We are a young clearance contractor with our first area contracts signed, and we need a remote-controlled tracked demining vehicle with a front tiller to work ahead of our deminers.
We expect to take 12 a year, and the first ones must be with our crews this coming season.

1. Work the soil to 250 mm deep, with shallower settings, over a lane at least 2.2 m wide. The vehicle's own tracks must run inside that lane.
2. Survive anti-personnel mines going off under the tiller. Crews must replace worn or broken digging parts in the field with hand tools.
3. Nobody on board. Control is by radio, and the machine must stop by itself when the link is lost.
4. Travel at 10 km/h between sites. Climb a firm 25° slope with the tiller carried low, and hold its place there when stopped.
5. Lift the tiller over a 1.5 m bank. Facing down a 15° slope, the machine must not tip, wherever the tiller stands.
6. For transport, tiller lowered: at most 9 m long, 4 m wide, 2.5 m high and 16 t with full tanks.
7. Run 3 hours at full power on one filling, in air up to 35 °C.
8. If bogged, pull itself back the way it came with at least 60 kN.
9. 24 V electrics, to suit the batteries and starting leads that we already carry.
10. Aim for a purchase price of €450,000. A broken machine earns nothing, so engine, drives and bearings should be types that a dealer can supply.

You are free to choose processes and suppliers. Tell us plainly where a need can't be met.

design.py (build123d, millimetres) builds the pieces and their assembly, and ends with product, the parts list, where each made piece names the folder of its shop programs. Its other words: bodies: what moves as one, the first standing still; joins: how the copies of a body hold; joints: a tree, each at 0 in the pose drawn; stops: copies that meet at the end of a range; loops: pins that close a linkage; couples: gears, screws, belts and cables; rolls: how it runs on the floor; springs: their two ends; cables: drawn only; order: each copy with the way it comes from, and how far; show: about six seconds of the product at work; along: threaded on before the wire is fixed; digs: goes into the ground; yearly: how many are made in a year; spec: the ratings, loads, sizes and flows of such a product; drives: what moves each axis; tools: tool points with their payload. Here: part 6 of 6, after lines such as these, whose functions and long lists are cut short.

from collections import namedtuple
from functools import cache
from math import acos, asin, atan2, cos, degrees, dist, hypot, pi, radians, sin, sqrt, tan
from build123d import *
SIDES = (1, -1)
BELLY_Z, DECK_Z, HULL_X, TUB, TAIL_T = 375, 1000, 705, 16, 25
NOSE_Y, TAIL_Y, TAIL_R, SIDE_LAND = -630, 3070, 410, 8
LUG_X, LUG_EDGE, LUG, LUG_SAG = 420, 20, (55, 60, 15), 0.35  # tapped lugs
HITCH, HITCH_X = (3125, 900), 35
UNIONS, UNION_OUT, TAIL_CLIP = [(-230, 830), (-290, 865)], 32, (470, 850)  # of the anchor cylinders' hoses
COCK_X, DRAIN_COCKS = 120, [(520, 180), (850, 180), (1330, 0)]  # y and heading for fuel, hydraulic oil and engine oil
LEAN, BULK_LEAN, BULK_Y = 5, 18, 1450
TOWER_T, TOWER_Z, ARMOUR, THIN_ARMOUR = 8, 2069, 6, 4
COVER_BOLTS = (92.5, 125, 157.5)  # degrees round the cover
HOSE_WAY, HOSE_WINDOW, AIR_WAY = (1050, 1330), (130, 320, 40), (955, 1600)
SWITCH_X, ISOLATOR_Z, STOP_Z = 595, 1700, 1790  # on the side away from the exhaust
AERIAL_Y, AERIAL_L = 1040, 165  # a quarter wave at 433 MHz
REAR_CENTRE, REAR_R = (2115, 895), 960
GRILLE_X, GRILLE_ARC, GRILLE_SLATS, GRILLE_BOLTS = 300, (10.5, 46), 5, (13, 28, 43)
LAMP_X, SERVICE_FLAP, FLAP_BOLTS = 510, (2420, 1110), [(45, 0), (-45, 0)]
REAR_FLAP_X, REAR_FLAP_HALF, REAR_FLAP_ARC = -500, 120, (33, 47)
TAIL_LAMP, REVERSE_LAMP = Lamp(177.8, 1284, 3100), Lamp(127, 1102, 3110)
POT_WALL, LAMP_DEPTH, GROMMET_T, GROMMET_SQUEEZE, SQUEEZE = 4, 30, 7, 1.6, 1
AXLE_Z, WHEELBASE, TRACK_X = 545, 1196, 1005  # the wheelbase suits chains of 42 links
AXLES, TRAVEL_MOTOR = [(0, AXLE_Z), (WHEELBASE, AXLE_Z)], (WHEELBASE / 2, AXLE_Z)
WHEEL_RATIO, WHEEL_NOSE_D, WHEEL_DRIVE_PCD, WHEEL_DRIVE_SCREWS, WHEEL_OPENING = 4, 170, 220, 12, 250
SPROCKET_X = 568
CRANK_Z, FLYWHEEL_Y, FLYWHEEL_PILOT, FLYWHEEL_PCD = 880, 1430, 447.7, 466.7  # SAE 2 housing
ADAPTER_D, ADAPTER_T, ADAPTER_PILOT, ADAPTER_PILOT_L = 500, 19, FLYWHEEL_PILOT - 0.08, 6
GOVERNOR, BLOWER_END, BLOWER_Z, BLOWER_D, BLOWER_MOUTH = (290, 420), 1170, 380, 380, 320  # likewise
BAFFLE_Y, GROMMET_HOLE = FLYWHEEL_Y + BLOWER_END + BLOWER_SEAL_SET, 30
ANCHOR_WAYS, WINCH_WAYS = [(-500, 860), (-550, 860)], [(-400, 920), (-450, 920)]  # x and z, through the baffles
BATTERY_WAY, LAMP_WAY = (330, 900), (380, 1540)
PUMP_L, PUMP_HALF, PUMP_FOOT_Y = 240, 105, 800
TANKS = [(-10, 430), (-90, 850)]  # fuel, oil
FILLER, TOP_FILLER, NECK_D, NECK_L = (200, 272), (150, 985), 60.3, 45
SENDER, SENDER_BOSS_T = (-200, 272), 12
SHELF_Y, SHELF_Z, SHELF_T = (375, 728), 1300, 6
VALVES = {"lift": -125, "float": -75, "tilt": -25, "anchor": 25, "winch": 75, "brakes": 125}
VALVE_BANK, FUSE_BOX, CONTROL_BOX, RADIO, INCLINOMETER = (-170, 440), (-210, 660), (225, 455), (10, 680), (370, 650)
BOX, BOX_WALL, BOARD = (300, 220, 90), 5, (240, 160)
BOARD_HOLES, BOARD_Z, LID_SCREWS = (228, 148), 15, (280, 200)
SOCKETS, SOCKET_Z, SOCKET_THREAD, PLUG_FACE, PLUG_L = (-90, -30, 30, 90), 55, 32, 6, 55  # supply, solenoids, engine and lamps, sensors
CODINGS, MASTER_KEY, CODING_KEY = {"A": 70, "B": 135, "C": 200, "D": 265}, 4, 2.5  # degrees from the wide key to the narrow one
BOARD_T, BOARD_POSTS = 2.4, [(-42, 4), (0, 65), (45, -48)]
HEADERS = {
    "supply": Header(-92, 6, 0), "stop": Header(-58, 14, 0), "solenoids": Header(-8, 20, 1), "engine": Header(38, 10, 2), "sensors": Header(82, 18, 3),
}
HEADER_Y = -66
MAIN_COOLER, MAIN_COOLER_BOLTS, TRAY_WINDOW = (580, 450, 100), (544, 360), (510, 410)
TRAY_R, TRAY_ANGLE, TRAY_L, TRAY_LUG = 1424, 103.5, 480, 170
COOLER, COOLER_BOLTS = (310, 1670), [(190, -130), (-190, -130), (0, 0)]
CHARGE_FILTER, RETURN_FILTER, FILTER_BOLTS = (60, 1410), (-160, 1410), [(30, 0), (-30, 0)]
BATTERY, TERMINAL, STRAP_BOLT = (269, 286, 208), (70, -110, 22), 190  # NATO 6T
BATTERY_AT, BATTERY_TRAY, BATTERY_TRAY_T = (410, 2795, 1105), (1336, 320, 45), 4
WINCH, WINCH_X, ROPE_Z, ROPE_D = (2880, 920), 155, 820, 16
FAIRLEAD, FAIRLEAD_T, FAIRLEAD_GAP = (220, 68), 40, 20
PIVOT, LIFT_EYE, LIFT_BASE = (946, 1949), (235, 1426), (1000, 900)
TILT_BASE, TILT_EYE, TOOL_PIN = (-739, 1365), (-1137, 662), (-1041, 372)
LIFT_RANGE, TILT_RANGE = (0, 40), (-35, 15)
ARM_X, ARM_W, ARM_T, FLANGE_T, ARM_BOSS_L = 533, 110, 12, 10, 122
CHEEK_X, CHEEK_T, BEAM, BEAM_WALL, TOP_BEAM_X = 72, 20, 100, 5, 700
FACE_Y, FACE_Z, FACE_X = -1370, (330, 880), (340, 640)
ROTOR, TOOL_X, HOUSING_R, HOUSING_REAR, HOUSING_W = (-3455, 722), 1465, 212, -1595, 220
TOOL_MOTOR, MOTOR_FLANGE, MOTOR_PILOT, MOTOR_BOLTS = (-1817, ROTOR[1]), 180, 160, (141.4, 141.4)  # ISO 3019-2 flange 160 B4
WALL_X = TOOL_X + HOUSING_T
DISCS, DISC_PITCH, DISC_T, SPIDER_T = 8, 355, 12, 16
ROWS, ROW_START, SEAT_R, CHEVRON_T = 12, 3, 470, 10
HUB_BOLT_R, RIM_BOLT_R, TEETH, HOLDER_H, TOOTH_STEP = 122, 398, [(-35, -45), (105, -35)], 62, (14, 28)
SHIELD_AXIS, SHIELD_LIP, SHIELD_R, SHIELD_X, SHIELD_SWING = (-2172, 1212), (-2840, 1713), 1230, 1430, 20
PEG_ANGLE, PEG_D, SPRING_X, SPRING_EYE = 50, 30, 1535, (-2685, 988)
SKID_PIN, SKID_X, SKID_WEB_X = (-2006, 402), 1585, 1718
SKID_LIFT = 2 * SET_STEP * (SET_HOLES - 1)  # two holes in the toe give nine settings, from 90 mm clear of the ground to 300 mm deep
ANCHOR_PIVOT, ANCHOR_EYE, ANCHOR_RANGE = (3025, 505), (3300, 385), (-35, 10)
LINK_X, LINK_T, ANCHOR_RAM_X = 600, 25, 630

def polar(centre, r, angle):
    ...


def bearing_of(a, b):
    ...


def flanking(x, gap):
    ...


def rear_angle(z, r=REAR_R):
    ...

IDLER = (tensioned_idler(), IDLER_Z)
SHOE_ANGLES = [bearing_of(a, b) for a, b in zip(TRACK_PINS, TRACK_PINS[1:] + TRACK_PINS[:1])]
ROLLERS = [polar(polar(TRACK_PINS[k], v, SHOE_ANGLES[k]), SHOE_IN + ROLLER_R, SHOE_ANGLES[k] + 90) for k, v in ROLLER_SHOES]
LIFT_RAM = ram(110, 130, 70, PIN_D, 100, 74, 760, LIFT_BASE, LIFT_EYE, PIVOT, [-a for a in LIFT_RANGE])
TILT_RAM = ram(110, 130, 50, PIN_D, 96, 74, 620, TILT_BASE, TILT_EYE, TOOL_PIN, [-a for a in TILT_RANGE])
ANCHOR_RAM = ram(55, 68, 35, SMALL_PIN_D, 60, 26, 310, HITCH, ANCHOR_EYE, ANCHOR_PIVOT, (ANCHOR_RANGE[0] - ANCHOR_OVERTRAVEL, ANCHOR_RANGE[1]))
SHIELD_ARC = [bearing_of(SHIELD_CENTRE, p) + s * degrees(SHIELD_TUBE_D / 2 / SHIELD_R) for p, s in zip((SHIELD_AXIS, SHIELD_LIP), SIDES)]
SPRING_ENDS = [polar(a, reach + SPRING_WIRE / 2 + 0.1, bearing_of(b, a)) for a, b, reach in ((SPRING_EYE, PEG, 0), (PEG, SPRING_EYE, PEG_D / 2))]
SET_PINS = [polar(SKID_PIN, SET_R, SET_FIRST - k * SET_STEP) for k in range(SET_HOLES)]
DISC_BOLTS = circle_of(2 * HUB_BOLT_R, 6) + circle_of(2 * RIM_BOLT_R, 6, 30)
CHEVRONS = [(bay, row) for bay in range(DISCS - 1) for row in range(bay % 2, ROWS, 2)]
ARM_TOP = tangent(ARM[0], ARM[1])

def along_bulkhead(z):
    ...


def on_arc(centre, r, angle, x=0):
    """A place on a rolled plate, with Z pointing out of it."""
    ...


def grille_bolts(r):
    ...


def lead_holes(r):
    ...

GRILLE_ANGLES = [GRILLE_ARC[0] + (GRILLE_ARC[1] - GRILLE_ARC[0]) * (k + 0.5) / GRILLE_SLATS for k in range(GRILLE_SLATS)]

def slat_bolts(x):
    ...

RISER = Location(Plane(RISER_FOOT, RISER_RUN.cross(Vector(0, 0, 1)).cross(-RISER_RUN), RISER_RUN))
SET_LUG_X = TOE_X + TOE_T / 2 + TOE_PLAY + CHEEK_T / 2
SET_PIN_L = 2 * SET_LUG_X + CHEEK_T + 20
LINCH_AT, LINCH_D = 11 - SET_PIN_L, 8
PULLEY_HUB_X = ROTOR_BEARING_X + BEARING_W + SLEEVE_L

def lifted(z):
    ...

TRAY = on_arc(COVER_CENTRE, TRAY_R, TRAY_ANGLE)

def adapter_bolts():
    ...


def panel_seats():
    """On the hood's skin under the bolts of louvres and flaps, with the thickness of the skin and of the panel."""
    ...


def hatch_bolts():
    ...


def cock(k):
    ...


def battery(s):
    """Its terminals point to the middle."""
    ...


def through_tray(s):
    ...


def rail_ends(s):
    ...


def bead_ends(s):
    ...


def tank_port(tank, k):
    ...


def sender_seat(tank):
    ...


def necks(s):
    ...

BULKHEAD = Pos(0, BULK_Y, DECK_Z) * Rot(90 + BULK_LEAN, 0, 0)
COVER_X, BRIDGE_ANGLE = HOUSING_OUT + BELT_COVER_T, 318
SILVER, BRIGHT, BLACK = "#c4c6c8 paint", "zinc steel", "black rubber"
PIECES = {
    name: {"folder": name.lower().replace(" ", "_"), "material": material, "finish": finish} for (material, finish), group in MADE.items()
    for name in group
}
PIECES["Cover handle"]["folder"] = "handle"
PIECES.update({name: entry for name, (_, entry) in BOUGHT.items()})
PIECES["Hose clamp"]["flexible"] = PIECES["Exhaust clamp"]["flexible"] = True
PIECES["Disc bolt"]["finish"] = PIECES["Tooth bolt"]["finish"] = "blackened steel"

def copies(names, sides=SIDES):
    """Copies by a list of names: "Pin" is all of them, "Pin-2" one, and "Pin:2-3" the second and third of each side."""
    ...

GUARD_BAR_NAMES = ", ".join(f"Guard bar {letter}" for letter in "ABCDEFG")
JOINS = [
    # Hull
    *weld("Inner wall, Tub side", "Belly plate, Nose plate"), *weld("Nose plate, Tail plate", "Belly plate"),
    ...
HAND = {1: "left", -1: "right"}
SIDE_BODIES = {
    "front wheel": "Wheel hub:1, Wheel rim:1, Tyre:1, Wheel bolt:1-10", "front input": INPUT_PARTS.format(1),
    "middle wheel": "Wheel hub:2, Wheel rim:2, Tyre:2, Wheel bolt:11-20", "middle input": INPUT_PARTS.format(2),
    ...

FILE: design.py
MAIN_BODIES = {
    "arms": "Arm outer plate, Arm inner plate, Arm top, Arm front, Arm back, Arm bottom, Arm skirt, Line flap, Line strip, Line guard bolt, Cross tube, "
    "Pivot boss, Pivot bush, Tip boss, Tip bush, Pin collar, Arm pin, Pin dowel:3-4, Pin washer:3-4, Pin bolt:3-4",
    "tiller": "Coupler cheek, Short boss, Long boss:2-3, Coupler top beam, Cross beam, Coupler face, Coupler pin, Pin washer:5-7, Pin bolt:5-7, Lock bolt, Mount face, "
    "Mount plate, Mount tube, Mount rib, Lower shield, Shield ring, Frame back, Frame top, Frame end, Frame gusset, Housing wall, Housing rim, Housing end, "
    "Housing flange, Belt cover, Belt cover bolt, Handle:3-4, Wrap guard, Setting lug, Skid seat, Skid lug, Skid pin, Spring eye, Guard foot, Guard frame, Guard post, "
    "Frame knuckle, Shield spring, Rotor cartridge, Cartridge bolt, Bearing outer ring:3, Bearing cap:2, Shaft seal:2, Cap screw:5-8, Rotor motor, Rotor motor bolt, "
    "Frame rib, Stop pad, Cartridge shim, Shaft seal:3, Motor slide, Motor slide washer, Motor slide bolt, Tension block:2, Tension bolt:2, Lock nut:2, "
    "Beam cap, Back strap, Pin dowel:5-6, Grease nipple:2, Belt set, " + GUARD_BAR_NAMES,
    "rotor": "Rotor tube, Rotor hub, Disc flange, Rotor spider, Rotor ring, Disc bolt, Chevron, Tooth holder, Tooth, Rotor stub, Shaft key, Bearing inner ring:3, "
    "Stub bolt, Tooth bolt, Spacer sleeve:3, Rotor pulley, End washer:5, End bolt:5",
    "shield": "Upper shield, Shield lip tube, Tube plug, Shield side tube, Long hinge tube, End hinge tube, Shield knuckle, Shield stop, Hinge rod, Spring peg, "
    "Shield rib, Small washer:4, Small pin bolt:4",
    "anchor": "Left anchor link, Right anchor link, Spade blade, Anchor upper tube, Anchor lower tube, Eye boss, Eye pin, Small washer:3, Small pin bolt:3",
    "winch": "Winch drum",
}
RAISING, ROLLING = [-1, 0, 0], [1, 0, 0]


def hinge(name, on, moves, x, point, axis=ROLLING, **more):
    return {"name": name, "type": "hinge", "on": on, "moves": moves, "at": [x, *point], "axis": axis, **more}


def one(name, s):
    return copies(name, [s])[0]


CYLINDERS = [
    ("lift", LIFT_RAM, ARM_X, "hull", "arms"), ("tilt", TILT_RAM, ARM_X, "arms", "tiller"), ("anchor", ANCHOR_RAM, ANCHOR_RAM_X, "hull", "anchor"),
]
JOINTS = [
    hinge("lift", "hull", "arms", 0, PIVOT, RAISING, range=list(LIFT_RANGE)),
    hinge("tilt", "arms", "tiller", 0, TOOL_PIN, RAISING, range=list(TILT_RANGE)),
    hinge("rotor", "tiller", "rotor", 0, ROTOR),
    hinge("shield", "tiller", "shield", 0, SHIELD_AXIS, RAISING, range=[0, SHIELD_SWING]),
    hinge("anchor", "hull", "anchor", 0, ANCHOR_PIVOT, range=list(ANCHOR_RANGE)),
    hinge("winch", "hull", "winch", 0, WINCH),
]
LOOPS, COUPLES = [], []
STOPS = [
    {"joint": "shield", "at": 0, "between": ["Shield side tube-1", "Guard post-1"]},
    {"joint": "shield", "at": SHIELD_SWING, "between": ["Shield stop-1", "Stop pad-1"]},
    {"joint": "anchor", "at": ANCHOR_RANGE[0], "between": ["Left anchor link-1", "Tail plate-1"]},
]
for s, hand in HAND.items():
    turning = [
        ("travel", "hull", SPROCKET_X, TRAVEL_MOTOR), ("front wheel", "hull", TRACK_X, AXLES[0]), ("middle wheel", "hull", TRACK_X, AXLES[1]),
        ("front input", "hull", SPROCKET_X, AXLES[0]), ("middle input", "hull", SPROCKET_X, AXLES[1]),
        ("front roller", "hull", TRACK_X, ROLLERS[0]), ("rear roller", "hull", TRACK_X, ROLLERS[1]),
        ("idler", "hull", TRACK_X, IDLER), ("rotor motor", "tiller", PULLEY_HUB_X, TOOL_MOTOR),
    ]
    JOINTS += [hinge(f"{hand} {name}", on, f"{hand} {name}", s * x, point) for name, on, x, point in turning]
    for name, size, x, on, moved in CYLINDERS:
        barrel_body, rod_body, stroke = f"{hand} {name} barrel", f"{hand} {name} rod", [0, *polar((0, 0), 1, bearing_of(size.base, size.tip))]
        JOINTS += [
            hinge(barrel_body, on, barrel_body, s * x, size.base),
            {"name": rod_body, "type": "slide", "on": barrel_body, "moves": rod_body, "at": [s * x, *size.tip], "axis": stroke},
        ]
        LOOPS.append({"between": [rod_body, moved], "at": [s * x, *size.tip], "axis": ROLLING})
    JOINTS.append(  # lifted clear of the lugs by hand once its ring is snapped open
        {
            "name": f"{hand} linch pin", "type": "slide", "on": f"{hand} setting pin", "moves": f"{hand} linch pin",
            "at": [s * (SKID_X + SET_LUG_X + CHEEK_T / 2 + LINCH_AT), *SET_PINS[0]], "axis": [0, 0, 1], "range": [0, 400], "loose": True,
        }
    )
    JOINTS.append(
        {
            "name": f"{hand} setting pin", "type": "slide", "on": "tiller", "moves": f"{hand} setting pin", "at": [s * SKID_X, *SET_PINS[0]],
            "axis": [s, 0, 0], "range": [0, SET_PIN_L + 5], "comes_out": True,
        }
    )
    JOINTS.append(
        hinge(
            f"{hand} skid", "tiller", f"{hand} skid", s * SKID_WEB_X, SKID_PIN, RAISING, range=[0, SKID_LIFT],
            after={f"{hand} setting pin": SET_PIN_L + 5}, holds_by=[one("Setting pin", s), one("Skid toe", s)],
        )
    )
    STOPS += [{"joint": f"{hand} skid", "at": at, "between": [one("Skid web", s), one("Skid seat", s)]} for at in (0, SKID_LIFT)]
    drive_line = [
        ("front input", "front wheel", "Wheel drive shaft:1, Wheel hub:1", {"ratio": WHEEL_RATIO, "unit": True}),
        ("travel", "front input", "Drive sprocket:1, Wheel sprocket:1", {"belt": one("Drive chain:1", s)}),
        ("middle input", "travel", "Wheel sprocket:2, Drive sprocket:2", {"belt": one("Drive chain:2", s)}),
        ("middle wheel", "middle input", "Wheel hub:2, Wheel drive shaft:2", {"ratio": 1 / WHEEL_RATIO, "unit": True}),
    ]
    COUPLES += [{"follows": f"{hand} {a}", "drive": f"{hand} {b}", "between": copies(pair, [s]), **how} for a, b, pair, how in drive_line]
    COUPLES.append(
        {"follows": f"{hand} rotor motor", "drive": "rotor", "between": [one("Motor pulley", s), one("Rotor pulley", s)], "belt": one("Belt set", s)}
    )

# Order of assembly

UP, DOWN, FRONT = (0, 0, 1), (0, 0, -1), (0, -1, 0)
BACK, OUT, IN = (0, 1, 0), (1, 0, 0), (-1, 0, 0)
OUT_OF_HULL, UP_THE_SIDE = (0, -800, 1800), (-tan(radians(LEAN)), 0, 1)


def move(way, travel):
    return tuple(travel * v for v in way)


def step(names, *moves):
    if len(moves) > 1:
        return {"put": names, "path": [list(m) for m in moves]}
    return {"put": names, "from": list(moves[0]), "travel": hypot(*moves[0])} if moves else {"put": names}


def put(names, *moves, sides=SIDES):
    """A step for each name, with its way out; a way across the machine is mirrored for the right side. Names joined by + go in together."""
    items = [item.replace(" + ", ", ") for item in names.split(", ")]
    if not any(m[0] for m in moves):
        return [step(copies(item, sides), *moves) for item in items]
    return [
        step(copies(item, [s]), *[(s * x, y, z) for x, y, z in moves]) for item in items
        for s in (sides if copies(item, [1]) != copies(item, [-1]) else [1])
    ]


def pulled(name, places, travel, *then):
    """A step for each copy, out along the Z of its place."""
    return [step([copy], move(tuple((p * lifted(1)).position - p.position), travel), *then) for copy, p in zip(copies(name), places)]


def aside(name, steps, *moves):
    return [{"group": name, "steps": steps}, step(["@" + name], *moves)]


def each_side(name, stages, *moves):
    """A group for each side, built from stages of (names, moves) and put in along the moves."""
    steps = []
    for s, hand in HAND.items():
        inner = [st for names, *ways in stages for st in put(names, *ways, sides=[s])]
        steps += aside(f"{hand} {name}", inner, *[(s * x, y, z) for x, y, z in moves])
    return steps


def radial(angle, travel):
    return (0, *polar((0, 0), travel, angle))


FROM_OUTSIDE, FROM_ABOVE, FROM_FRONT, FROM_BEHIND, FROM_INSIDE = move(OUT, 900), move(UP, 2000), move(FRONT, 2500), move(BACK, 2000), move(IN, 500)
THROUGH_CASE, OFF_THE_SIDE = [move(IN, 450), OUT_OF_HULL], move((1, 0, tan(radians(LEAN))), 900)


def hull_steps():
    steps = [*put("Belly plate"), *put("Inner wall", FROM_ABOVE), *put("Nose plate", FROM_FRONT), *put("Tail plate, Tail top plate", FROM_BEHIND)]
    steps += put("Motor pad, Chain case lid, Tower boss:1, Long boss:1", FROM_OUTSIDE)
    steps += each_side("tub side", [["Tub side"], ["Slide pad", FROM_INSIDE]], FROM_OUTSIDE)
    steps += [step([plate], move(FRONT, 60), FROM_ABOVE) for plate in copies("Counterweight")]
    steps += put("Base boss, Tension block:1, Tension block:3-4, Tie eye, Tail cheek, Drain plug:3", FROM_OUTSIDE)
    steps += [*put("Drain plug:1-2", move(DOWN, 100)), *put("Base bridge", radial(BRIDGE_ANGLE + 90, 1500))]
    steps += [
        *put("Tapped lug", move(IN, 100), FROM_ABOVE), *put("Bulkhead", radial(60, 1500)),
        *put("Idler backing, Hood lug, Tub baffle, Tray post", FROM_ABOVE), *put("Tub grommet", move(FRONT, 50), FROM_ABOVE),
    ]
    steps += [
        *put("Tower side, Tow eye, Tower boss:2, Handle:1-2, Roller bracket, Bracket cap, Roller fork", FROM_OUTSIDE),
        *put("Tower cap, Filler neck:2, Filler cap, Aerial", FROM_ABOVE),
    ]
    steps += put("Hose liner", move(IN, 100), OUT_OF_HULL)
    steps += put("Basket floor, Basket mesh, Basket hoop, Basket upright", OFF_THE_SIDE)
    return steps + put("Fairlead, Tail lug, Anchor lug, Tail clip, Hose union", FROM_BEHIND)


def tensioner(k, way=FRONT):
    stages = [[f"Tension bolt:{k}"], [f"Lock nut:{k}", move(way, -300)]]
    return each_side(f"tensioner {k}", stages, move(way, 100), FROM_OUTSIDE)


def travel_steps():
    steps = [*tensioner(3, BACK), *tensioner(4)]
    for k in (1, 2):
        screws = f"Wheel drive screw:{WHEEL_DRIVE_SCREWS * (k - 1) + 1}-{WHEEL_DRIVE_SCREWS * k}"
        gearbox = [[f"Wheel drive:{k} + Wheel drive shaft:{k} + Wheel hub:{k}"], [f"Wheel slide:{k}, {screws}, Slide seal:{k}", FROM_INSIDE]]
        steps += each_side(f"wheel drive {k}", gearbox, FROM_OUTSIDE)
        steps += put(f"Slide washer:{4 * k + 1}-{4 * k + 4}, Slide bolt:{4 * k + 1}-{4 * k + 4}", FROM_OUTSIDE)
        steps += each_side(f"sprocket {k}", [[f"Wheel sprocket hub:{k}"], [f"Wheel sprocket:{k}", FROM_OUTSIDE]], *THROUGH_CASE)
        steps += put(f"End washer:{k}, End bolt:{k}", move(IN, 250), OUT_OF_HULL)
    for s, hand in HAND.items():
        pinions = [*put("Drive sprocket hub", sides=[s]), *put("Drive sprocket:1, Drive sprocket:2", FROM_OUTSIDE, sides=[s])]
        motor = [*put("Travel motor + Travel motor shaft", sides=[s]), *aside(f"{hand} pinions", pinions, move(OUT, 500 * s))]
        steps += aside(f"{hand} travel motor", motor + put("End washer:6, End bolt:6", FROM_OUTSIDE, sides=[s]), move(IN, 235 * s), FROM_ABOVE)
    steps += [*put("Travel motor bolt", move(IN, 430), FROM_ABOVE), *[{"put": [chain], "in_place": "threaded"} for chain in copies("Drive chain")]]
    steps.append(step(copies("Drain cock"), move(UP, 35), move(IN, COCK_X), OUT_OF_HULL))
    steps += put("Chain hatch gasket, Chain hatch, Chain hatch bolt", FROM_OUTSIDE)
    return steps + [*put("Case gasket, Case cover, Case cover bolt", move(IN, 100), OUT_OF_HULL), *put("Filler plug", FROM_ABOVE)]


def idler_steps():
    steps = [*tensioner(1), *each_side("idler slide", [["Idler slide"], ["Idler axle", FROM_OUTSIDE]], FROM_OUTSIDE)]
    steps += put("Slide washer:1-4, Slide bolt:1-4, Spacer sleeve:2", FROM_OUTSIDE)
    rings = [f"Bearing outer ring:{n} + Bearing inner ring:{n}" for n in (1, 2)]
    wheel = [
        ["Idler drum"], ["Idler web, Idler ring:1, Idler ring:2", FROM_OUTSIDE], ["Bearing housing", FROM_INSIDE], ["Housing screw", FROM_OUTSIDE],
        [f"{rings[0]}, Spacer sleeve:1, {rings[1]}, Bearing cap:1, Shaft seal:1, Cap screw:1-4", FROM_INSIDE],
    ]
    return steps + each_side("idler", wheel, FROM_OUTSIDE) + put("End washer:3, End bolt:3, End cap, End cap bolt, Grease nipple:1", FROM_OUTSIDE)

def power_steps():
    steps = [*put("Winch + Winch drum", FROM_ABOVE), *put("Winch bolt", FROM_BEHIND)]
    steps += aside("battery tray", [*put("Battery tray"), *put("Battery frame, Tray grommet", FROM_ABOVE)], FROM_ABOVE) + put("Tray bolt", FROM_ABOVE)
    steps += [*aside("engine", [*put("Engine"), *put("Engine mount", move(DOWN, 200))], FROM_ABOVE), *put("Engine bolt", move(DOWN, 100))]
    pumps = [*put("Pump stack"), *put("Pump adapter, Pump bolt", FROM_BEHIND), *put("Pump mount, Pump stand, Pump mount bolt", move(DOWN, 600))]
    steps += aside("pumps", pumps, move(FRONT, 650), FROM_ABOVE)
    for bolt, p in zip(copies("Adapter bolt"), adapter_bolts()):
        steps.append(step([bolt], move(FRONT, 300), move(OUT if p.position.X > 0 else IN, 120), move(FRONT, 650), FROM_ABOVE))
    steps += put("Stand bolt", move(DOWN, 100))
    for k, name, tray, ports in ((1, "fuel tank", "Fuel tray", "Fuel port"), (2, "oil tank", "Oil tray", "Suction port, Return port")):
        side = [SIDES[k - 1]]
        tank = [*put(tray), *put("Tank baffle", FROM_ABOVE, sides=side), *put(f"{ports}, Drain port-{k}", FROM_BEHIND)]
        tank += put("Tank bearer", move(DOWN, 100), sides=side) + put("Tank lid, Filler neck:1, Sender boss, Level sender", FROM_ABOVE, sides=side)
        steps += aside(name, tank, FROM_ABOVE) + put(f"Tank bolt:{2 * k - 1}-{2 * k}", FROM_ABOVE)
    shelf = [*put("Shelf"), *put("Valve bank, Fuse box, Control box", FROM_ABOVE)]
    shelf += put(", ".join(f"Box socket {coding}, Loom plug {coding}" for coding in CODINGS), FROM_BEHIND)
    shelf += [*put("Radio receiver, Inclinometer", FROM_ABOVE), *put("Unit bolt", move(DOWN, 100))]
    shelf += put("Control board, Board screw, Box gasket, Box lid, Lid screw", FROM_ABOVE)
    steps += [*aside("controls", shelf, move(UP, 10), FROM_FRONT), *put("Lug bolt:1-2", move(UP, 200), FROM_FRONT)]
    return steps + [*put("Oil filter, Charge filter, Oil cooler", move(IN, 100), FROM_ABOVE), *put("Cooler bolt", move(OUT, 50), FROM_ABOVE)]


def armour_steps():
    cooler = [*put("Main cooler"), *put("Cooler tray, Main cooler bolt", radial(TRAY_ANGLE, 300))]
    steps = aside("main cooler", cooler, radial(TRAY_ANGLE, 800)) + put("Lug bolt:6-7", radial(TRAY_ANGLE, 800))
    cover = [*put("Front cover"), *put("Cowl grille, Cowl", FROM_ABOVE), *put("Rail saddle, Cover rail, Cover handle", radial(128, 500))]
    cover += pulled("Rail plug:1-2", [p for s in SIDES for p in rail_ends(s)[:2]], 300)
    steps += [*aside("front cover", cover, FROM_ABOVE), *[st for k, a in enumerate(COVER_BOLTS) for st in put(f"Lug bolt:{k + 3}", radial(a, 600))]]
    hood = [*put("Hood roof"), *put("Hood rear", FROM_BEHIND), *put("Hood side, Hood bead", FROM_OUTSIDE)]
    hood += put("Cage side, Cage mesh, Cage roof, Hatch coaming, Rail post, Roof rail", FROM_ABOVE)
    hood += [*put("Tail lamp pot, Reverse lamp pot", FROM_BEHIND), *pulled("Panel nut", [p for p, *_ in panel_seats()], -50, move(DOWN, 900))]
    hood += [*put("Rail plug:3", move(FRONT, 40), FROM_ABOVE), *pulled("Bead plug", [p for s in SIDES for p in bead_ends(s)], 300)]
    hood += [*pulled("Grille nut", grille_bolts(REAR_R), -600), *pulled("Lead grommet", lead_holes(REAR_R), -600)]
    hood += [
        *put("Silencer", FROM_FRONT), *put("Silencer bolt", move(DOWN, 800)),
        *put("Tail lamp + Tail lamp grommet + Tail lamp guard, Reverse lamp + Reverse lamp grommet + Reverse lamp guard", FROM_BEHIND),
    ]
    hood += [*put("Hood baffle", move(DOWN, 900)), *put("Blower seal, Hood grommet", move(FRONT, 50), move(DOWN, 900))]
    riser = [*put("Exhaust flange"), *put("Exhaust pipe, Exhaust bellows", move(DOWN, 600)), *pulled("Exhaust lagging", [RISER], -600)]
    hood += aside("riser", riser, move(DOWN, 900)) + put("Exhaust bolt", move(DOWN, 40), move(FRONT, 200), move(DOWN, 900))
    steps += [*aside("hood", hood, FROM_ABOVE), *put("Hood bolt", OFF_THE_SIDE), *put("Isolator, Stop button", radial(BULK_LEAN, 90), FROM_ABOVE)]
    steps.append({"put": copies("Exhaust clamp"), "in_place": "opened"})  # through the left louvre's opening
    steps += put("Battery", move(UP, LUG[2] + 2), move(IN, BATTERY_AT[0]), FROM_BEHIND)  # through the rear grille's opening
    steps += put("Battery strap", move(UP, BATTERY[2] + 10), move(IN, BATTERY_AT[0]), FROM_BEHIND)
    steps += [st for k, x in enumerate(flanking(BATTERY_AT[0], -STRAP_BOLT), 1) for st in put(f"Strap bolt:{k}", move(UP, 260), move(IN, x), FROM_BEHIND)]
    slats = sorted(zip(GRILLE_ANGLES[::2] + GRILLE_ANGLES[1::2], copies("Bolted slat, Grille slat")), reverse=True)
    grille = [*put("Grille frame"), *[step([slat], radial(a, -300)) for a, slat in slats], *put("Grille rib", radial(28, -300))]
    steps += aside("grille", grille + pulled("Slat bolt", slat_bolts(0) * 2, 300), radial(5, 500))
    steps += [st for k, a in enumerate(GRILLE_BOLTS) for st in put(f"Grille bolt:{k + 1}", radial(a, 300))]
    steps += [*each_side("louvre", [["Louvre frame"], ["Louvre slat", FROM_OUTSIDE]], OFF_THE_SIDE), *put("Service flap", OFF_THE_SIDE)]
    steps += [*put("Rear flap", radial(sum(REAR_FLAP_ARC) / 2, 1200)), *pulled("Panel bolt", [p for p, *_ in panel_seats()], 1500)]
    steps += [*each_side("hatch", [["Roof hatch"], ["Hatch mesh", move(DOWN, 200)]], FROM_ABOVE), *pulled("Hatch bolt", hatch_bolts(), 60, FROM_ABOVE)]
    return steps + [*put("Air cleaner", move(UP_THE_SIDE, 700), FROM_OUTSIDE), *put("Cleaner bolt", move(UP_THE_SIDE, -50), FROM_OUTSIDE)]


def arm_steps():
    flanges = "Arm top, Arm front, Arm back, Arm bottom"
    arms = [
        *put("Cross tube-1"), *put("Cross tube-2", FROM_FRONT),
        *put(f"Arm inner plate, Pin collar:1-2, {flanges}, Arm outer plate, Pin collar:3-4, Pivot boss, Tip boss, Arm skirt", FROM_OUTSIDE),
    ]
    arms += put("Pivot bush:1, Tip bush:1", move(IN, 100), FROM_FRONT) + put("Pivot bush:2, Tip bush:2", FROM_OUTSIDE)
    arms += put("Line flap, Line strip, Line guard bolt", radial(bearing_of(*ARM_TOP) - 90, 500))
    arms += put("Lift barrel + Lift rod", radial(bearing_of(LIFT_EYE, LIFT_BASE), 1200))
    outwards = radial(bearing_of(TILT_BASE, TILT_EYE) - 90, 800)
    arms += [
        *put("Tilt barrel + Tilt rod", outwards), *[{"put": [band], "in_place": "opened"} for band in copies("Hose clamp")],
        *put("Cylinder guard, Cylinder guard bolt", outwards),
    ]
    arms += [*put("Arm pin, Pin dowel:3-4", FROM_OUTSIDE), *put("Pin washer:3-4, Pin bolt:3-4", move(IN, 200), FROM_ABOVE)]
    steps = [*aside("arms", arms, (0, -2400, 1800)), *put("Pivot pin, Base pin, Pin dowel:1-2", FROM_OUTSIDE)]
    steps += put("End washer:4, End bolt:4", move(IN, 100), move(FRONT, 300), FROM_ABOVE)
    return steps + put("Pin washer:2, Pin bolt:2", move(IN, 100), move(UP, 700), move(FRONT, 350), FROM_ABOVE)


def coupler_steps():
    coupler = [
        *put("Coupler top beam"), *put("Coupler cheek", FROM_BEHIND), *put("Cross beam-1, Coupler face", FROM_FRONT),
        *put("Short boss, Long boss:2-3, Beam cap:1-2", FROM_OUTSIDE),
    ]
    return [
        *aside("coupler", coupler, FROM_FRONT), *put("Coupler pin, Pin dowel:5-6", FROM_OUTSIDE),
        *put("Pin washer:5-6, Pin bolt:5-6", move(IN, 200), move(UP, 100), FROM_ABOVE),
    ]


def track_steps():
    steps = [
        *put("Wheel rim + Tyre, Wheel bolt", FROM_OUTSIDE), *put("Carrier roller + Roller shaft", FROM_ABOVE), *put("Roller bolt:1-2", FROM_OUTSIDE),
        *put("Roller bolt:3-4", move(IN, 50), FROM_ABOVE),
    ]
    steps += [st for k, a in enumerate(SHOE_ANGLES) for st in put(f"Track shoe:{k + 1}", radial(a - 90, 130), FROM_OUTSIDE)]
    steps += put("Track pin, Closing pin, Small washer:5, Small pin bolt:5", FROM_OUTSIDE)
    return steps + put("Small washer:6, Small pin bolt:6", move(IN, 30), FROM_ABOVE)


def disc_steps(k, way):
    bolts = copies("Disc bolt")[len(DISC_BOLTS) * (k - 1) : len(DISC_BOLTS) * k]
    return aside(f"disc {k}", [*put(f"Rotor spider-{k}"), *put(f"Disc flange-{k}, Rotor ring-{k}", FROM_INSIDE), step(bolts, FROM_INSIDE)], way)


def rotor_steps():
    steps = put("Rotor tube") + [st for k in range(DISCS - 1, 1, -1) for st in disc_steps(k, move(OUT, 2800))]
    for s, k in zip(SIDES, (1, DISCS)):
        steps += aside(f"{HAND[s]} rotor hub", put("Rotor hub", sides=[s]) + disc_steps(k, move(IN, 300 * s)), move(OUT, 900 * s))
    for name, n in (("Chevron", 1), *[(name, len(TEETH)) for name in ("Tooth holder", "Tooth", "Tooth bolt")]):
        for row in range(ROWS):
            in_row = [f"{name}-{n * k + v + 1}" for k, (_, r) in enumerate(CHEVRONS) if r == row for v in range(n)]
            angle = 90 + ROW_START + 360 * row / ROWS
            steps.append(step(in_row, *([radial(angle, -190), radial(angle + 55, 700)] if name == "Tooth bolt" else [radial(angle, 300)])))
    return steps


def tiller_steps():
    steps = [
        *put("Frame back"), *put("Frame rib, Lower shield, Shield ring", FROM_FRONT), *put("Back strap, Mount plate", FROM_BEHIND),
        *put("Mount face, Cross beam-2, Cross beam-3", move(OUT, 2200)), *put("Beam cap:3-4", FROM_OUTSIDE),
    ]
    steps += [
        *put("Mount tube, Frame top, Frame knuckle, Stop pad", FROM_ABOVE),
        *put("Mount rib, Housing wall, Tension block:2, Frame end, Housing rim, Housing end, Housing flange, Frame gusset", FROM_OUTSIDE),
    ]
    steps += [
        *put("Wrap guard, Setting lug", FROM_FRONT), *put("Skid seat, Skid lug", move(DOWN, 300)),
        *put("Guard foot, Guard frame, Guard post", FROM_ABOVE),
    ]
    steps += [*put(GUARD_BAR_NAMES + ", Spring eye", FROM_OUTSIDE), *aside("rotor", rotor_steps(), FROM_FRONT)]
    unit = [["Rotor cartridge"], ["Bearing outer ring:3 + Bearing inner ring:3, Bearing cap:2, Shaft seal:2, Cap screw:5-8", FROM_INSIDE]]
    steps += [*put("Rotor stub, Stub bolt, Cartridge shim", FROM_OUTSIDE), *each_side("rotor bearing", unit, FROM_OUTSIDE)]
    steps += [*put("Cartridge bolt, Spacer sleeve:3, Shaft seal:3", FROM_OUTSIDE), *put("Grease nipple:2", FROM_FRONT)]
    steps += [
        *put("Motor slide", move(OUT, 60), move(FRONT, 100), FROM_OUTSIDE), *put("Motor slide washer, Motor slide bolt", move(IN, 100), FROM_BEHIND),
        *tensioner(2),
    ]
    steps += [
        *put("Rotor motor + Rotor motor shaft", move(IN, 200), FROM_BEHIND), *put("Rotor motor bolt", move(IN, 300), FROM_BEHIND),
        *put("Shaft key, Pulley key", move(BACK, 20), FROM_OUTSIDE),
    ]
    steps += put("Rotor pulley, End washer:5, End bolt:5, Motor pulley, Pin washer:1, Pin bolt:1", FROM_OUTSIDE)
    steps += [  # endless: with the motor slid forward it passes between each pulley and the housing's flange, and is then tensioned
        {"put": [belt], "in_place": "wound"} for belt in copies("Belt set")
    ]
    steps += [*each_side("belt cover", [["Belt cover"], ["Handle:3-4", FROM_OUTSIDE]], FROM_OUTSIDE), *put("Belt cover bolt", FROM_OUTSIDE)]
    shield = [*put("Upper shield"), *put("Shield rib", radial(sum(SHIELD_ARC) / 2, -900)), *put("Shield side tube, Spring peg", FROM_OUTSIDE)]
    shield += put("Shield lip tube", FROM_FRONT)
    shield += [
        *put("Long hinge tube, End hinge tube, Shield knuckle", radial(SHIELD_ARC[0] - 90, 300)), *put("Shield stop", FROM_BEHIND),
        *put("Tube plug", FROM_OUTSIDE),
    ]
    steps += [
        *aside("shield", shield, radial(70, 1000)), *put("Hinge rod", move(OUT, 3300)), *put("Small washer:4, Small pin bolt:4", FROM_OUTSIDE),
        *put("Shield spring", radial(bearing_of(*SPRING_ENDS) + 90, 800)),
    ]
    steps += each_side("skid", [["Skid sole"], ["Skid web, Skid rib, Skid toe, Skid wing:1, Skid wing:2", FROM_ABOVE]], FROM_FRONT)
    return steps + [
        *put("Skid pin, Setting pin", FROM_OUTSIDE), *put("Linch pin", FROM_ABOVE), *put("Pin washer:7, Pin bolt:7", move(IN, 100), FROM_BEHIND),
    ]


def anchor_steps():
    welded = [
        *put("Anchor upper tube"), *put("Left anchor link", FROM_OUTSIDE), *put("Right anchor link", move(IN, 900)),
        *put("Eye boss", move(DOWN, 300)), *put("Anchor lower tube, Spade blade", FROM_BEHIND),
    ]
    steps = [*put("Anchor barrel + Anchor rod", FROM_BEHIND), *aside("anchor", welded, FROM_BEHIND), *put("Anchor pin, Eye pin", FROM_OUTSIDE)]
    return steps + put("Small washer:1-3, Small pin bolt:1-3", move(IN, 50), radial(-40, 400))


ORDER = [
    *hull_steps(), *travel_steps(), *idler_steps(), *power_steps(), *arm_steps(), *armour_steps(), *coupler_steps(), *track_steps(), *anchor_steps(),
]
ORDER += [*aside("tiller", tiller_steps(), move(UP, 80), FROM_FRONT), *put("Lock bolt", move(BACK, 150), FROM_ABOVE)]



def cable(d, finish, *legs):
    """Each leg is a body and the points that the line passes on it."""
    stations = [(body, p) for body, *points in legs for p in points]
    spots = [Vector(p) for _, p in stations]
    runs = [(b - a).normalized() for a, b in zip(spots, spots[1:])]
    ways = [(a + b).normalized() for a, b in zip(runs[:1] + runs, runs + runs[-1:])]
    return {"d": d, "finish": finish, "through": [[body, list(p), [round(c, 3) for c in way]] for (body, p), way in zip(stations, ways)]}


def hose(d, *legs):
    return cable(d, "#4b4644 rubber", *legs)


def lead(d, *points):
    return cable(d, BLACK, ("hull", *points))


def through_wall(s, y, z):
    """Out of the hull's middle through the inner wall's hose way."""
    return [(s * 330, y, z), (s * 445, y, z)]


def past_baffle(x, z):
    return [(x, y, z) for y in flanking(BAFFLE_Y, 25)]


def to_lamp(s, lamp):
    """Down behind the battery, and out through the hood's grommet."""
    hole = [tuple(on_arc(REAR_CENTRE, REAR_R + out, rear_angle(lamp.z), s * LAMP_X).position) for out in (-28, 8)]
    return [(s * LAMP_X, 2940, 1325), *[(s * LAMP_X, 2985, 1180)] * (lamp == REVERSE_LAMP), *hole, (s * LAMP_X, lamp.face - LAMP_DEPTH, lamp.z)]


def round_the_pivot(x, r):
    """A free loop from the hose way, behind the air intake and under the lift pivot at a radius r, as far as the first clip in the arm. It is a
    fifth longer than the fully raised arm needs."""
    return [(x, 1298 - r, 1510), (x, 1280 - r, 1670), (x, *polar(PIVOT, r + 65, 308))], [(x, *polar(PIVOT, r, 250))]


def over_the_coupler(s, x, drop):
    """A free loop from the arm down toward the tool pin and up again; it has 110 to spare with the tiller tipped fully down."""
    return [(s * (x + 125), -985, 600 + drop)], [(s * (x + 62), -1130, 580 + drop), (s * (x + 25), -1215 + drop / 2, 820)]


def in_box(x, y, z):
    return CONTROL_BOX[0] + x, CONTROL_BOX[1] + y, SHELF_Z + SHELF_T + z


def splice(k):
    """Where a plug's loom parts into its branches."""
    return [in_box(SOCKETS[k], BOX[1] / 2 + y, SOCKET_Z + z) for y, z in ((170, 15), (215, 35))]


def board_wiring():
    looms = [
        lead(d, *[in_box(x, BOX[1] / 2 + PLUG_FACE + PLUG_L + y, SOCKET_Z) for y in (0, 50)], splice(k)[0])
        for k, (x, d) in enumerate(zip(SOCKETS, (16, 16, 14, 16)))
    ]
    for x, _, k in HEADERS.values():
        way = [(SOCKETS[k], BOX[1] / 2 - 8, SOCKET_Z), (SOCKETS[k], 70, SOCKET_Z + 3), ((SOCKETS[k] + x) / 2, 20, 68), (x, HEADER_Y + 30, 72)]
        looms.append(lead(8, *[in_box(*p) for p in (*way, (x, HEADER_Y + 6, 58), (x, HEADER_Y, BOARD_Z + BOARD_T + 13))]))
    return looms


def on_cooler(x, y, below=0):
    return tuple((TRAY * Pos(x, y, -MAIN_COOLER[2] - below)).position)


def from_cock(k):
    return [tuple((cock(k) * Pos(0, y, 25)).position) for y in (35, 85)]


def down_the_arm(x, drop):
    """Inside the arm, at a distance under its top flange."""
    return [(x, *polar(polar(ARM_TOP[0], reach, bearing_of(*ARM_TOP)), drop, bearing_of(*ARM_TOP) + 90)) for reach in (340, 700, 1300)]


def from_valve(name, v):
    """Up from one of the two work ports of a section, and back over the shelf."""
    x, y, z = VALVE_BANK[0] + VALVES[name], VALVE_BANK[1] + 25 * v, SHELF_Z + SHELF_T + 120
    return [(x, y, z), (x, y + 25, z + 60 - 12 * v), (x, 590, z + 85 - 12 * v)]


def from_tank(tank, k):
    return [tuple((tank_port(tank, k) * lifted(NECK_L + out)).position) for out in (-15, 50)]


def filler_hose(s, *way):
    return hose(
        NECK_D + 10,
        (
            "hull", *[tuple((necks(s)[1] * lifted(z)).position) for z in (25, -120)], *way,
            *[tuple((necks(s)[0] * lifted(z)).position) for z in (130, 20)],
        ),
    )


# By side and port: how far the pump's elbow is turned down, and the radius and angle of the bend onto the motor
TRAVEL_BENDS = {(1, 1): (30, 190, 75), (1, -1): (0, 240, 80), (-1, 1): (45, 220, 36), (-1, -1): (20, 220, 56)}


def travel_hose(s, v):
    """Compact spiral hose DN 25 for 420 bar, which bends to a radius of 150: from an elbow on the pump's side, forward and down to the motor."""
    dip, r, angle = TRAVEL_BENDS[s, v]
    pump = (FLYWHEEL_Y - ADAPTER_T - 135 - (1.5 - s / 2) * PUMP_L + 40 * v, 850)
    elbow = [(s * x, *polar(pump, reach, 180 + dip)) for x, reach in ((110, 0), (152, 18), (170, 60))]
    bend = [(s * 170, *polar((600 + 85 * v + r, 605), r, 180 - angle * k / 4)) for k in range(4, -1, -1)]
    return hose(36, ("hull", *elbow, *bend))


def side_lines(s):
    hand, lines = HAND[s], []
    for v in SIDES:
        x = ARM_X + 20 * v
        lines.append(travel_hose(s, v))
        from_pump = [
            (s * 110, 1275 + 40 * v, 900), (s * 220, 1275 + 40 * v, 930), (s * 240, 1100 + 30 * v, 1240 + 30 * v), *through_wall(s, 1075, 1385 + 22 * v),
        ]
        loop, clip = round_the_pivot(s * x, 118)
        in_arm = [
            *down_the_arm(s * x, 95), (s * x, -545, 1180), (s * x, -641, 1035), (s * x, -735, 915), (s * 484, -805 - 14 * v, 815 - 35 * v),
            (s * 390, -860 - 14 * v, 790 - 35 * v),
        ]
        sag, rise = over_the_coupler(s, 200 + 20 * v, 0)
        over = [
            (s * (200 + 20 * v), -1300, 1110 + 25 * s), (-s * (130 - 20 * v), -1700, 1090 + 40 * s), (-s * 600, -1900 + 20 * v, 1110),
            (-s * 1080, -1880 + 25 * v, 1080),
        ]
        to_motor = [(-s * 1275, TOOL_MOTOR[0] + 33 * v, 900), (-s * 1275, TOOL_MOTOR[0] + 33 * v, ROTOR[1] + 70)]
        lines.append(  # compact spiral hose for 420 bar, which bends to a radius of 120
            hose(32, ("hull", *from_pump, *loop), ("arms", *clip, *in_arm, *sag), ("tiller", *rise, *over, *to_motor))
        )
        x = s * (ARM_X + 16 * v)
        valve = {name: [*from_valve(name, v), (s * 200, 900, 1450)] for name in ("lift", "tilt")}
        to_lift = [(x, 1000, 1090), (x, 967, 1037)]
        lines.append(hose(16, ("hull", *valve["lift"], *through_wall(s, 1080, 1240 + 12 * v), (x, 1070, 1190)), (f"{hand} lift barrel", *to_lift)))
        loop, clip = round_the_pivot(x, 72)
        knee = [*down_the_arm(x, 45), (x, -580, 1430), (x, -790, 1490)]
        lines.append(
            hose(
                14, ("hull", *valve["tilt"], *through_wall(s, 1085, 1445 + 8 * v), *loop), ("arms", *clip, *knee),
                (f"{hand} tilt barrel", (x, -920, 1390), (x, -870, 1321)),
            )
        )
    x = s * ARM_X
    lines.append(  # both spring brakes hang on one port, by a tee
        hose(10, ("hull", *from_valve("brakes", 1), (s * 120, 800, 1420), (s * 200, 820, 1150), (s * 330, 680, 800), (s * 340, 600, 645)))
    )
    lines.append(  # the float section's pilot line opens the lift cylinder's load-holding valves
        hose(
            8, ("hull", *from_valve("float", 1), (s * 200, 900, 1420), *through_wall(s, 1050, 1240), (x, 1045, 1190)),
            (f"{hand} lift barrel", (x, 985, 1100), (x, 955, 1047)),
        )
    )
    lines.append(  # the travel motor's case drain
        hose(18, ("hull", (s * 250, 600, 638), (s * 245, 610, 720), (s * 190, 720, 880), (s * 110, 780, 930)))
    )
    (loop, clip), (sag, rise) = round_the_pivot(x, 92), over_the_coupler(s, 165, 25)
    drain = [*down_the_arm(x, 68), (x, -556, 1188), (x, -650, 1040), (x, -750, 918), (s * 484, -785, 872), (s * 390, -835, 850)]
    to_case = [
        (s * 165, -1300, 1110 + 25 * s), (-s * 165, -1700, 1090 + 40 * s), (-s * 600, -1850, 1110), (-s * 1100, -1830, 1060),
        (-s * 1370, TOOL_MOTOR[0], 900), (-s * 1370, TOOL_MOTOR[0], ROTOR[1] + 80),
    ]
    lines.append(  # the rotor motor's
        hose(
            16, ("hull", (s * 110, 1200, 930), (s * 220, 1180, 980), (s * 250, 1060, 1280), *through_wall(s, 1040, 1425), *loop),
            ("arms", *clip, *drain, *sag), ("tiller", *rise, *to_case),
        )
    )
    intake = [
        (s * 686, *AIR_WAY), (s * 560, *AIR_WAY), (s * 440, *AIR_WAY), (s * 340, 985, 1580), (s * 255, 1130, 1495), (s * 205, 1300, 1410),
        (s * 225, 1440, 1375), (s * 280, 1545, 1352), (s * 285, 1580, 1350),
    ]
    to_lamps = [*splice(2), (s * 110, 1250, 1520), (s * 100, 1700, 1570), (s * 340, 2450, 1550), *past_baffle(s * LAMP_WAY[0], LAMP_WAY[1])]
    to_lamps.append((s * 480, 2870, 1420))
    lines.append(hose(70, ("hull", *intake)))
    lines += [lead(6, *to_lamps, *to_lamp(s, lamp)) for lamp in (TAIL_LAMP, REVERSE_LAMP)]
    lines.append(lead(8, (-210, 660, 1391), (-210, 640, 1520), (s * 200, 400, 1660), (s * 315, *COOLER)))  # fan
    lines.append(lead(5, *splice(3), (s * 280, 850, 1250), (s * 300, 680, 800), (s * 300, 600, 648)))  # speed pickup
    solenoids = [(s * 128, FLYWHEEL_Y - ADAPTER_T - 130 - k * PUMP_L, CRANK_Z + 128) for k in (2, 1, 0)]
    lines.append(lead(8, *splice(1), (s * 170, 840, 1280), (s * 150, 740, 1090), *solenoids))
    to_well = [*splice(3), (s * 250, 920, 1390)]
    lines.append(  # the stroke sensors
        cable(5, BLACK, ("hull", *to_well, *through_wall(s, 1020, 1260), (x, 1020, 1195)), (f"{hand} lift barrel", (x, 975, 1110), (x, 945, 1054)))
    )
    loop, clip = round_the_pivot(x, 68)
    knee = [*down_the_arm(x, 45), (x, -580, 1430), (x, -790, 1490)]
    lines.append(
        cable(
            5, BLACK, ("hull", *to_well, *through_wall(s, 1060, 1460), *loop), ("arms", *clip, *knee),
            (f"{hand} tilt barrel", (x, -920, 1390), (x, -870, 1321)),
        )
    )
    return lines


def tail_lines():
    to_tail = [(-200, 1000, 1330), (-350, 1400, 1000), (-480, 1650, 820), (-490, 2300, 870)]
    lines = []
    for v, (x, z), anchor_way, winch_way in zip(SIDES, UNIONS, ANCHOR_WAYS, WINCH_WAYS):
        inside = [*past_baffle(*anchor_way), (-480 + 15 * v, 2760, 825 - 10 * v), (x - 100, 2880, 810 - 10 * v), (x - 15, 2960, z - 5), (x, TAIL_Y - TAIL_T - 25, z)]
        lines.append(hose(14, ("hull", *from_valve("anchor", v), *to_tail, *inside)))
        y, clip = TAIL_Y + UNION_OUT, TAIL_CLIP[1] - 10 * v
        droops = {1: [(-130, y + 10, z - 30), (60, y + 15, z - 85)], -1: [(-370, y, z)]}
        for s, hand in HAND.items():
            way = [(x + 24 * s, y, z), *droops[s], (s * TAIL_CLIP[0], y - 4, clip), (s * (TAIL_CLIP[0] + 70), y, clip - 10)]
            lines.append(hose(14, ("hull", *way), (f"{hand} anchor barrel", (s * (ANCHOR_RAM_X - 19), 3108 + 3 * v, 817 - 9 * v))))
        to_winch = [*past_baffle(*winch_way), *[(-340 + 25 * v, WINCH[0] - y, WINCH[1]) for y in (120, 75)]]
        lines.append(hose(16, ("hull", *from_valve("winch", v), *to_tail, *to_winch)))
    rope = [(0, WINCH[0], ROPE_Z), (0, TAIL_Y - FAIRLEAD_T, ROPE_Z), (0, TAIL_Y, ROPE_Z), (0, HITCH[0] - 10, ROPE_Z + 25), (0, *HITCH)]
    return lines + [cable(ROPE_D, "#5a5048 plastic", ("hull", *rope))]  # the winch's rope, with its spliced eye stowed between the hitch lugs


# Oil. The charge pumps run with the engine. All their 134 l/min passes the two charge filters on its way into the three closed loops, and leaves
# these hot by the case drains. The drains part three ways, through the main cooler (68 l/min) and both side coolers (33 each), and enter the tank
# beyond the baffle from the suction; the main cooler's 1 bar bypass keeps the cases under 2 bar. The coolers draw outside air and take 1.09 kW/K,
# so the 43 kW of tilling hold the oil at 75 C in air of 35 C. The valve bank's return (166 l/min at most) has two filters of its own.
#
# Electrics. One rail of 24 V (28.8 V on charge): two 12 V 120 Ah batteries in series and an 80 A alternator, through the isolator to the starter
# and the 150 A main fuse. The fuse box feeds the three fans (8, 8 and 17 A, by relay) and the control board (15 A fuse). The board makes its own
# 5 V (0.5 A, from up to 72 V). Five feeds have a self-resetting fuse each, so that a short on one leaves the others alive: the radio (1 A), the
# stop loops, the sensors in the hull, those on the arms (0.5 A each) and the rotor's pickup (0.2 A). Its outputs are protected high-side switches
# of 1 A. Each of the four plugs has its own coding.
# - Supply plug: the board's feed; the radio, on its own CAN bus; the two stop loops. Each runs through a contact of the stop button and one of the radio
#   to the coil of one of two force-guided relays in series. The controller reads both loops and the relays' break contacts, and pulls the relays
#   in again only after a reset from the transmitter. When either drops, the pumps centre, the spring brakes close and the engine stops.
# - Solenoid plug, all behind the relays: two outputs for each of the three closed-loop pumps, two each for lift, tilt, anchor and winch, one for
#   the lift's float and one for the brakes.
# - Engine plug: fuel valve and starter relay behind the relays; governor actuator, fan relay and lamps before them.
# - Sensor plug: open-collector Hall pickups for the speeds of both travel motors, the rotor and the engine, each with a pull-up and a comparator;
#   resistive senders for engine oil pressure, head temperature, fuel level, oil level and oil temperature, each fed from 5 V through 330 ohm; and
#   on a second CAN bus the inclinometer with yaw gyro, the stroke sensors of the lift and tilt cylinders and the lift cylinders' pressure sensors.
RADIO_SOCKET = (*RADIO, SHELF_Z + SHELF_T + 85)


def to_switch(z, y):
    """From the hose way up the outer side of the left arm well, and into a switch from behind the bulkhead."""
    stem = [tuple((BULKHEAD * Pos(SWITCH_X, along_bulkhead(z), depth)).position) for depth in (95, 40)]
    return [*through_wall(1, y, 1310), (570, y, 1350), (612, y + 20, 1470), (608, stem[0][1] - 45, z - 130), *stem]


def to_sender(tank, *way):
    return lead(5, *splice(3), *way, *[tuple((sender_seat(tank) * lifted(SENDER_BOSS_T + z)).position) for z in (65, 27)])


def off_terminal(s, v):
    return [tuple((battery(s) * Pos(v * s * TERMINAL[0], TERMINAL[1] - out, BATTERY[2] + TERMINAL[2] + rise)).position) for out, rise in ((0, 0), (45, 15))]


def from_battery(s):
    """From its front terminal down through the tray, and forward through the tub's baffle."""
    down_through = [tuple((through_tray(s) * lifted(z)).position) for z in (-150, -25, 30)]
    return [*off_terminal(s, 1), *down_through, (s * 250, 2700, 940), *past_baffle(s * BATTERY_WAY[0], BATTERY_WAY[1])[::-1]]


def at_filter(s, centre, v):
    """Into the rear (1) or the front (-1) port of its head."""
    return [(s * x, centre[0] + v * y, centre[1]) for x, y in ((300, 88), (360, 78), (375, 55))]


DRAIN_TEE, COOLED_TEE, RETURN_TEES = (-290, 830, 1550), (-120, 300, 1480), [(-230, -72, 1410), (0, -240, 1350)]
CHARGE_TEES = [(-60, 100, 1410), (-110, -25, 1455)]
TO_ISOLATOR = [(300, 1330, 1150), *to_switch(ISOLATOR_Z, 1090)]
PICKUP_LOOPS = [*round_the_pivot(ARM_X, 145), *over_the_coupler(1, 250, 40)]
CABLES = [
    *side_lines(1), *side_lines(-1), *tail_lines(), *board_wiring(),
    hose(76, ("hull", *from_tank(TANKS[1], 0), (-215, 470, 910), (-150, 590, CRANK_Z), (-65, 615, CRANK_Z))),  # suction
    hose(25, ("hull", (65, 615, CRANK_Z), (170, 590, 920), (100, 320, 1200), (40, 310, 1350), (0, 420, 1356))),  # pressure to the valve bank
    hose(  # its return, through the front pair of filters
        32, ("hull", (-340, 440, 1356), (-385, 425, 1358), (-370, 310, 1345), (-285, 200, 1335), (-265, 0, 1345), RETURN_TEES[0]),
    ),
    *[hose(32, ("hull", RETURN_TEES[0], *at_filter(s, RETURN_FILTER, 1))) for s in SIDES],
    *[hose(32, ("hull", *at_filter(s, RETURN_FILTER, -1)[::-1], RETURN_TEES[1])) for s in SIDES],
    hose(42, ("hull", RETURN_TEES[1], (0, -80, 1300), (-10, 300, 1260), (60, 450, 1230), (200, 460, 1160), *from_tank(TANKS[1], 1)[::-1])),
    hose(  # from the charge pumps through the rear pair of filters, and back to the closed loops
        32, ("hull", (-90, 715, 985), (-90, 690, 1080), (-75, 500, 1200), (-65, 310, 1265), (-60, 190, 1350), CHARGE_TEES[0]),
    ),
    hose(25, ("hull", CHARGE_TEES[0], *at_filter(-1, CHARGE_FILTER, 1))),
    hose(25, ("hull", CHARGE_TEES[0], (150, 100, 1410), (270, 115, 1410), *at_filter(1, CHARGE_FILTER, 1)[1:])),
    *[hose(25, ("hull", *at_filter(s, CHARGE_FILTER, -1)[::-1], CHARGE_TEES[1])) for s in SIDES],
    hose(32, ("hull", CHARGE_TEES[1], (-125, 40, 1340), (-130, 280, 1262), (-150, 500, 1200), (-175, 690, 1080), (-170, 725, 960), (-110, 730, 930))),
    hose(42, ("hull", (-110, 820, 950), (-250, 850, 1010), (-335, 880, 1250), DRAIN_TEE)),  # the case drains, through the three coolers
    hose(32, ("hull", DRAIN_TEE, on_cooler(-245, -185, 150), on_cooler(-245, -185))),
    hose(25, ("hull", DRAIN_TEE, (-370, 680, 1500), (-400, 500, 1455), (-405, 430, 1480), (-405, 420, 1520))),
    hose(25, ("hull", DRAIN_TEE, (-120, 790, 1575), (150, 730, 1560), (350, 580, 1490), (400, 490, 1455), (405, 430, 1480), (405, 420, 1520))),
    hose(32, ("hull", on_cooler(-245, 185), on_cooler(-245, 185, 120), (-190, 350, 1600), COOLED_TEE)),
    *[hose(25, ("hull", (s * 405, 280, 1520), (s * 395, 282, 1480), (s * 300, 300, 1455), COOLED_TEE)) for s in SIDES],
    hose(42, ("hull", COOLED_TEE, (-200, 290, 1380), (-225, 320, 1240), (-190, 420, 1120), (-40, 440, 1060), (45, 380, 1025), *from_tank(TANKS[1], 3)[::-1])),
    hose(22, ("hull", *from_tank(TANKS[0], 2), *from_cock(0)[::-1])),  # drains of the fuel tank, the oil tank and the engine's sump

    hose(22, ("hull", *from_tank(TANKS[1], 2), (100, 400, 800), (75, 480, 560), (85, 640, 435), *from_cock(1)[::-1])),
    hose(22, ("hull", *from_cock(2), (COCK_X, 1490, 470), (COCK_X, 1560, 510))),
    filler_hose(1, (150, 900, 1600), (60, 840, 1300), (130, 680, 1130), (180, 350, 1040)),
    filler_hose(-1, (-130, 800, 1750), (0, 420, 1620), (170, 210, 1480)),
    hose(18, ("hull", *from_tank(TANKS[0], 0), (-150, 440, 470), (-85, 600, 450), (-110, 950, 470), (-200, 1300, 520), (-300, 1600, 700), (-230, 1700, 800))),  # fuel
    hose(18, ("hull", (230, 1980, 760), (290, 1950, 660), (300, 1780, 640), (300, 1350, 720), (290, 700, 720), *from_tank(TANKS[0], 1)[::-1])),
    lead(16, *from_battery(-1), (-315, 2540, 850), (-270, 2520, 760), (-240, 2465, 750), (-230, 2420, 760)),  # earth
    lead(16, *off_terminal(-1, -1), (0, BATTERY_AT[1] + TERMINAL[0] - 20, 1300), *off_terminal(1, -1)[::-1]),
    lead(16, *from_battery(1), (430, 2400, 850), (470, 1750, 830), (340, 1500, 950), *TO_ISOLATOR),
    lead(16, *TO_ISOLATOR[::-1], (380, 1500, 900), (400, 1620, 810), (345, 1650, 790)),  # starter
    lead(12, (345, 1650, 790), (395, 1610, 830), (340, 1450, 950), (100, 1150, 1300), (-150, 830, 1350), (-180, 720, 1340)),  # main fuse
    lead(12, (-375, 2300, 860), (-420, 2240, 865), (-400, 1900, 900), (-320, 1400, 1080), (-240, 830, 1340), (-240, 720, 1340)),  # alternator
    lead(8, (-210, 660, 1391), (-200, 640, 1560), on_cooler(0, 0, 190), on_cooler(0, 0, 85)),  # the main cooler's fan
    lead(10, *splice(0), (60, 860, 1400), (-100, 810, 1360), (-130, 720, 1340)),  # the board's feed
    lead(6, *splice(2), (150, 880, 1420), (-110, 830, 1370), (-150, 720, 1340)),  # the coils of the starter and fan relays
    lead(8, *splice(0), (90, 830, 1385), (60, 790, 1350), (60, 735, 1340)),  # radio
    lead(6, RADIO_SOCKET, (10, 700, 1560), (0, 960, 1800), (0, AERIAL_Y, 1960), (0, AERIAL_Y, TOWER_Z + ARMOUR - 25)),  # aerial
    lead(12, *splice(1), (140, 830, 1450), (40, 740, 1470), (-80, 580, 1420), (-145, 535, 1356)),  # valve bank
    lead(6, *splice(0), (200, 950, 1370), *to_switch(STOP_Z, 1060)),  # stop button
    lead(  # governor actuator and fuel valve, from above and clear of the exhaust
        6, *splice(2), (110, 1150, 1430), (20, 1500, 1440), *[(0, FLYWHEEL_Y + GOVERNOR[0] - y, CRANK_Z + GOVERNOR[1] + z) for y, z in ((25, 80), (0, 0))],
    ),
    lead(8, *splice(3), (130, 1150, 1400), (50, 1500, 1460), (30, 1800, 1420), (0, 1860, 1300), (0, 1860, 1210)),  # the engine's senders
    lead(5, *splice(3), (350, 810, 1385), (INCLINOMETER[0], 760, 1335), (INCLINOMETER[0], INCLINOMETER[1] + 40, SHELF_Z + SHELF_T + 15)),
    to_sender(TANKS[0], (250, 830, 1280), (0, 600, 1150), (-170, 330, 960)),
    to_sender(TANKS[1], (200, 820, 1480), (40, 500, 1520), (-150, 230, 1400)),
    cable(  # the rotor's speed pickup, in a steel-braided conduit
        8, "stainless steel", ("hull", *splice(3), (290, 920, 1390), *through_wall(1, 1030, 1360), *PICKUP_LOOPS[0]),
        (
            "arms", *PICKUP_LOOPS[1], *down_the_arm(ARM_X, 125), (ARM_X, -560, 1160), (ARM_X, -636, 1030), (ARM_X, -735, 915), (484, -770, 895),
            (400, -830, 860), *PICKUP_LOOPS[2],
        ),
        ("tiller", *PICKUP_LOOPS[3], (300, -1300, 1060), (380, -1800, 1040), (1100, -1850, 1000), (1180, TOOL_MOTOR[0], 760), (WALL_X - 215, TOOL_MOTOR[0], 740)),
    ),
]

product = {
    "name": "Demining vehicle with tiller",
    "yearly": 12,
    "pieces": PIECES,
    "bodies": {
        "hull": ["Belly plate-1"], **{name: copies(names) for name, names in MAIN_BODIES.items()},
        **{f"{hand} {name}": copies(names, [s]) for s, hand in HAND.items() for name, names in SIDE_BODIES.items()},
    },
    "joins": JOINS,
    "joints": JOINTS,
    "stops": STOPS,
    "loops": LOOPS,
    "couples": COUPLES,
    "springs": [
        {"copy": one("Shield spring", s), "from": ["tiller", [s * SPRING_X, *SPRING_ENDS[0]]], "to": ["shield", [s * SPRING_X, *SPRING_ENDS[1]]]}
        for s in SIDES
    ],
    # Travel: 80 cc at 370 and 450 bar through 6.5:1, 18:12 and 4:1; 100 cc pumps give 12 km/h. Lift: 330 kN m down and 250 kN m fully raised. Tilt:
    # after losses 105 kN m as drawn and 68 kN m fully back, where the tiller asks 42. Rotor: 180 cc at 255 and 375 bar through 280:180. Lift, tilt,
    # rotor and anchor each have a left and a right actuator on one circuit: the left is named and the rating is the pair's
    # For tilling the lift floats about 5 degrees up, and the skids carry the tiller over the ground at the depth that is set. The teeth only loosen
    # the soil; the chevrons, 109 above their tips, sweep the whole 2,510 mm, so the ground counts as cleared to the set depth less 109.
    # The winch recovers the machine itself, with the spades raised: they lean forward, and hold it against sliding forward on a slope.
    # The counterweight in the tail balances the raised tiller. While the skids carry the tiller, the carrier settles back on its idlers, and the
    # spades are stowed at the top of their range, clear of the ground.
    # Interlock. The controller works out the margin against tipping forward from the stroke sensors, the inclinometer and the lift cylinders'
    # pressure, which weighs the tiller with the soil in it, and stops lift, tilt and downhill travel where 5 degrees are left. While the skids are
    # over 400 clear of the ground it holds travel to 1 km/h, so that the spring brakes cannot overturn it. Lower down, a hard stop at worst sets
    # the skids on the ground.
    # While the rotor works, the controller holds steering to a radius of 1,000 m or more by the yaw gyro, so that the tracks stay in the lane.
    "drives": [
        *[
            {
                "joint": f"{hand} front wheel", "by": copies("Travel motor, Travel motor shaft", [s]), "rated": 15700, "peak": 18500, "speed": 370,
                "brake": True,
            }
            for s, hand in HAND.items()
        ],
        {"joint": "lift", "by": ["Lift barrel-1", "Lift rod-1"], "rated": 240000, "peak": 265000, "speed": 6, "brake": True},
        {"joint": "tilt", "by": ["Tilt barrel-1", "Tilt rod-1"], "rated": 68000, "peak": 74000, "speed": 12, "brake": True},
        {"joint": "rotor", "by": ["Rotor motor-1", "Rotor motor shaft-1"], "rated": 2100, "peak": 3100, "speed": 2700},
        {"joint": "anchor", "by": ["Anchor barrel-1", "Anchor rod-1"], "rated": 11000, "peak": 12500, "speed": 12, "brake": True},
        {"joint": "winch", "by": ["Winch-1", "Winch drum-1"], "rated": 10000, "peak": 11000, "speed": 75, "brake": True},
    ],
    "tools": [
        {"on": "Coupler top beam-1", "at": [0, FACE_Y, sum(FACE_Z) / 2], "payload_kg": 2131}
    ],
    "rolls": {"along": list(FRONT), "wheels": [[f"{hand} front wheel", one("Tyre:1", s)] for s, hand in HAND.items()]},
    "cables": CABLES,
    "order": ORDER,
    "digs": copies("Tooth, Spade blade, Left anchor link, Right anchor link"),
    "show": [
        {"move": {"roll": 900, "left idler": 115, "right idler": 115, "rotor": 600}, "seconds": 2, "steady": True},
        {"move": {"rotor": 840, "lift": 24}, "seconds": 1.5},
        {"move": {"rotor": 960, "tilt": -18, "anchor": -18, "winch": 90}, "seconds": 1},
        {"move": {"rotor": 1080, "lift": 0, "tilt": 0, "anchor": 0, "winch": 0}, "seconds": 1.5},
    ],
    "spec": {"size": [3488, 8041, 2386], "grams": 11919000, "volts": 24},
}
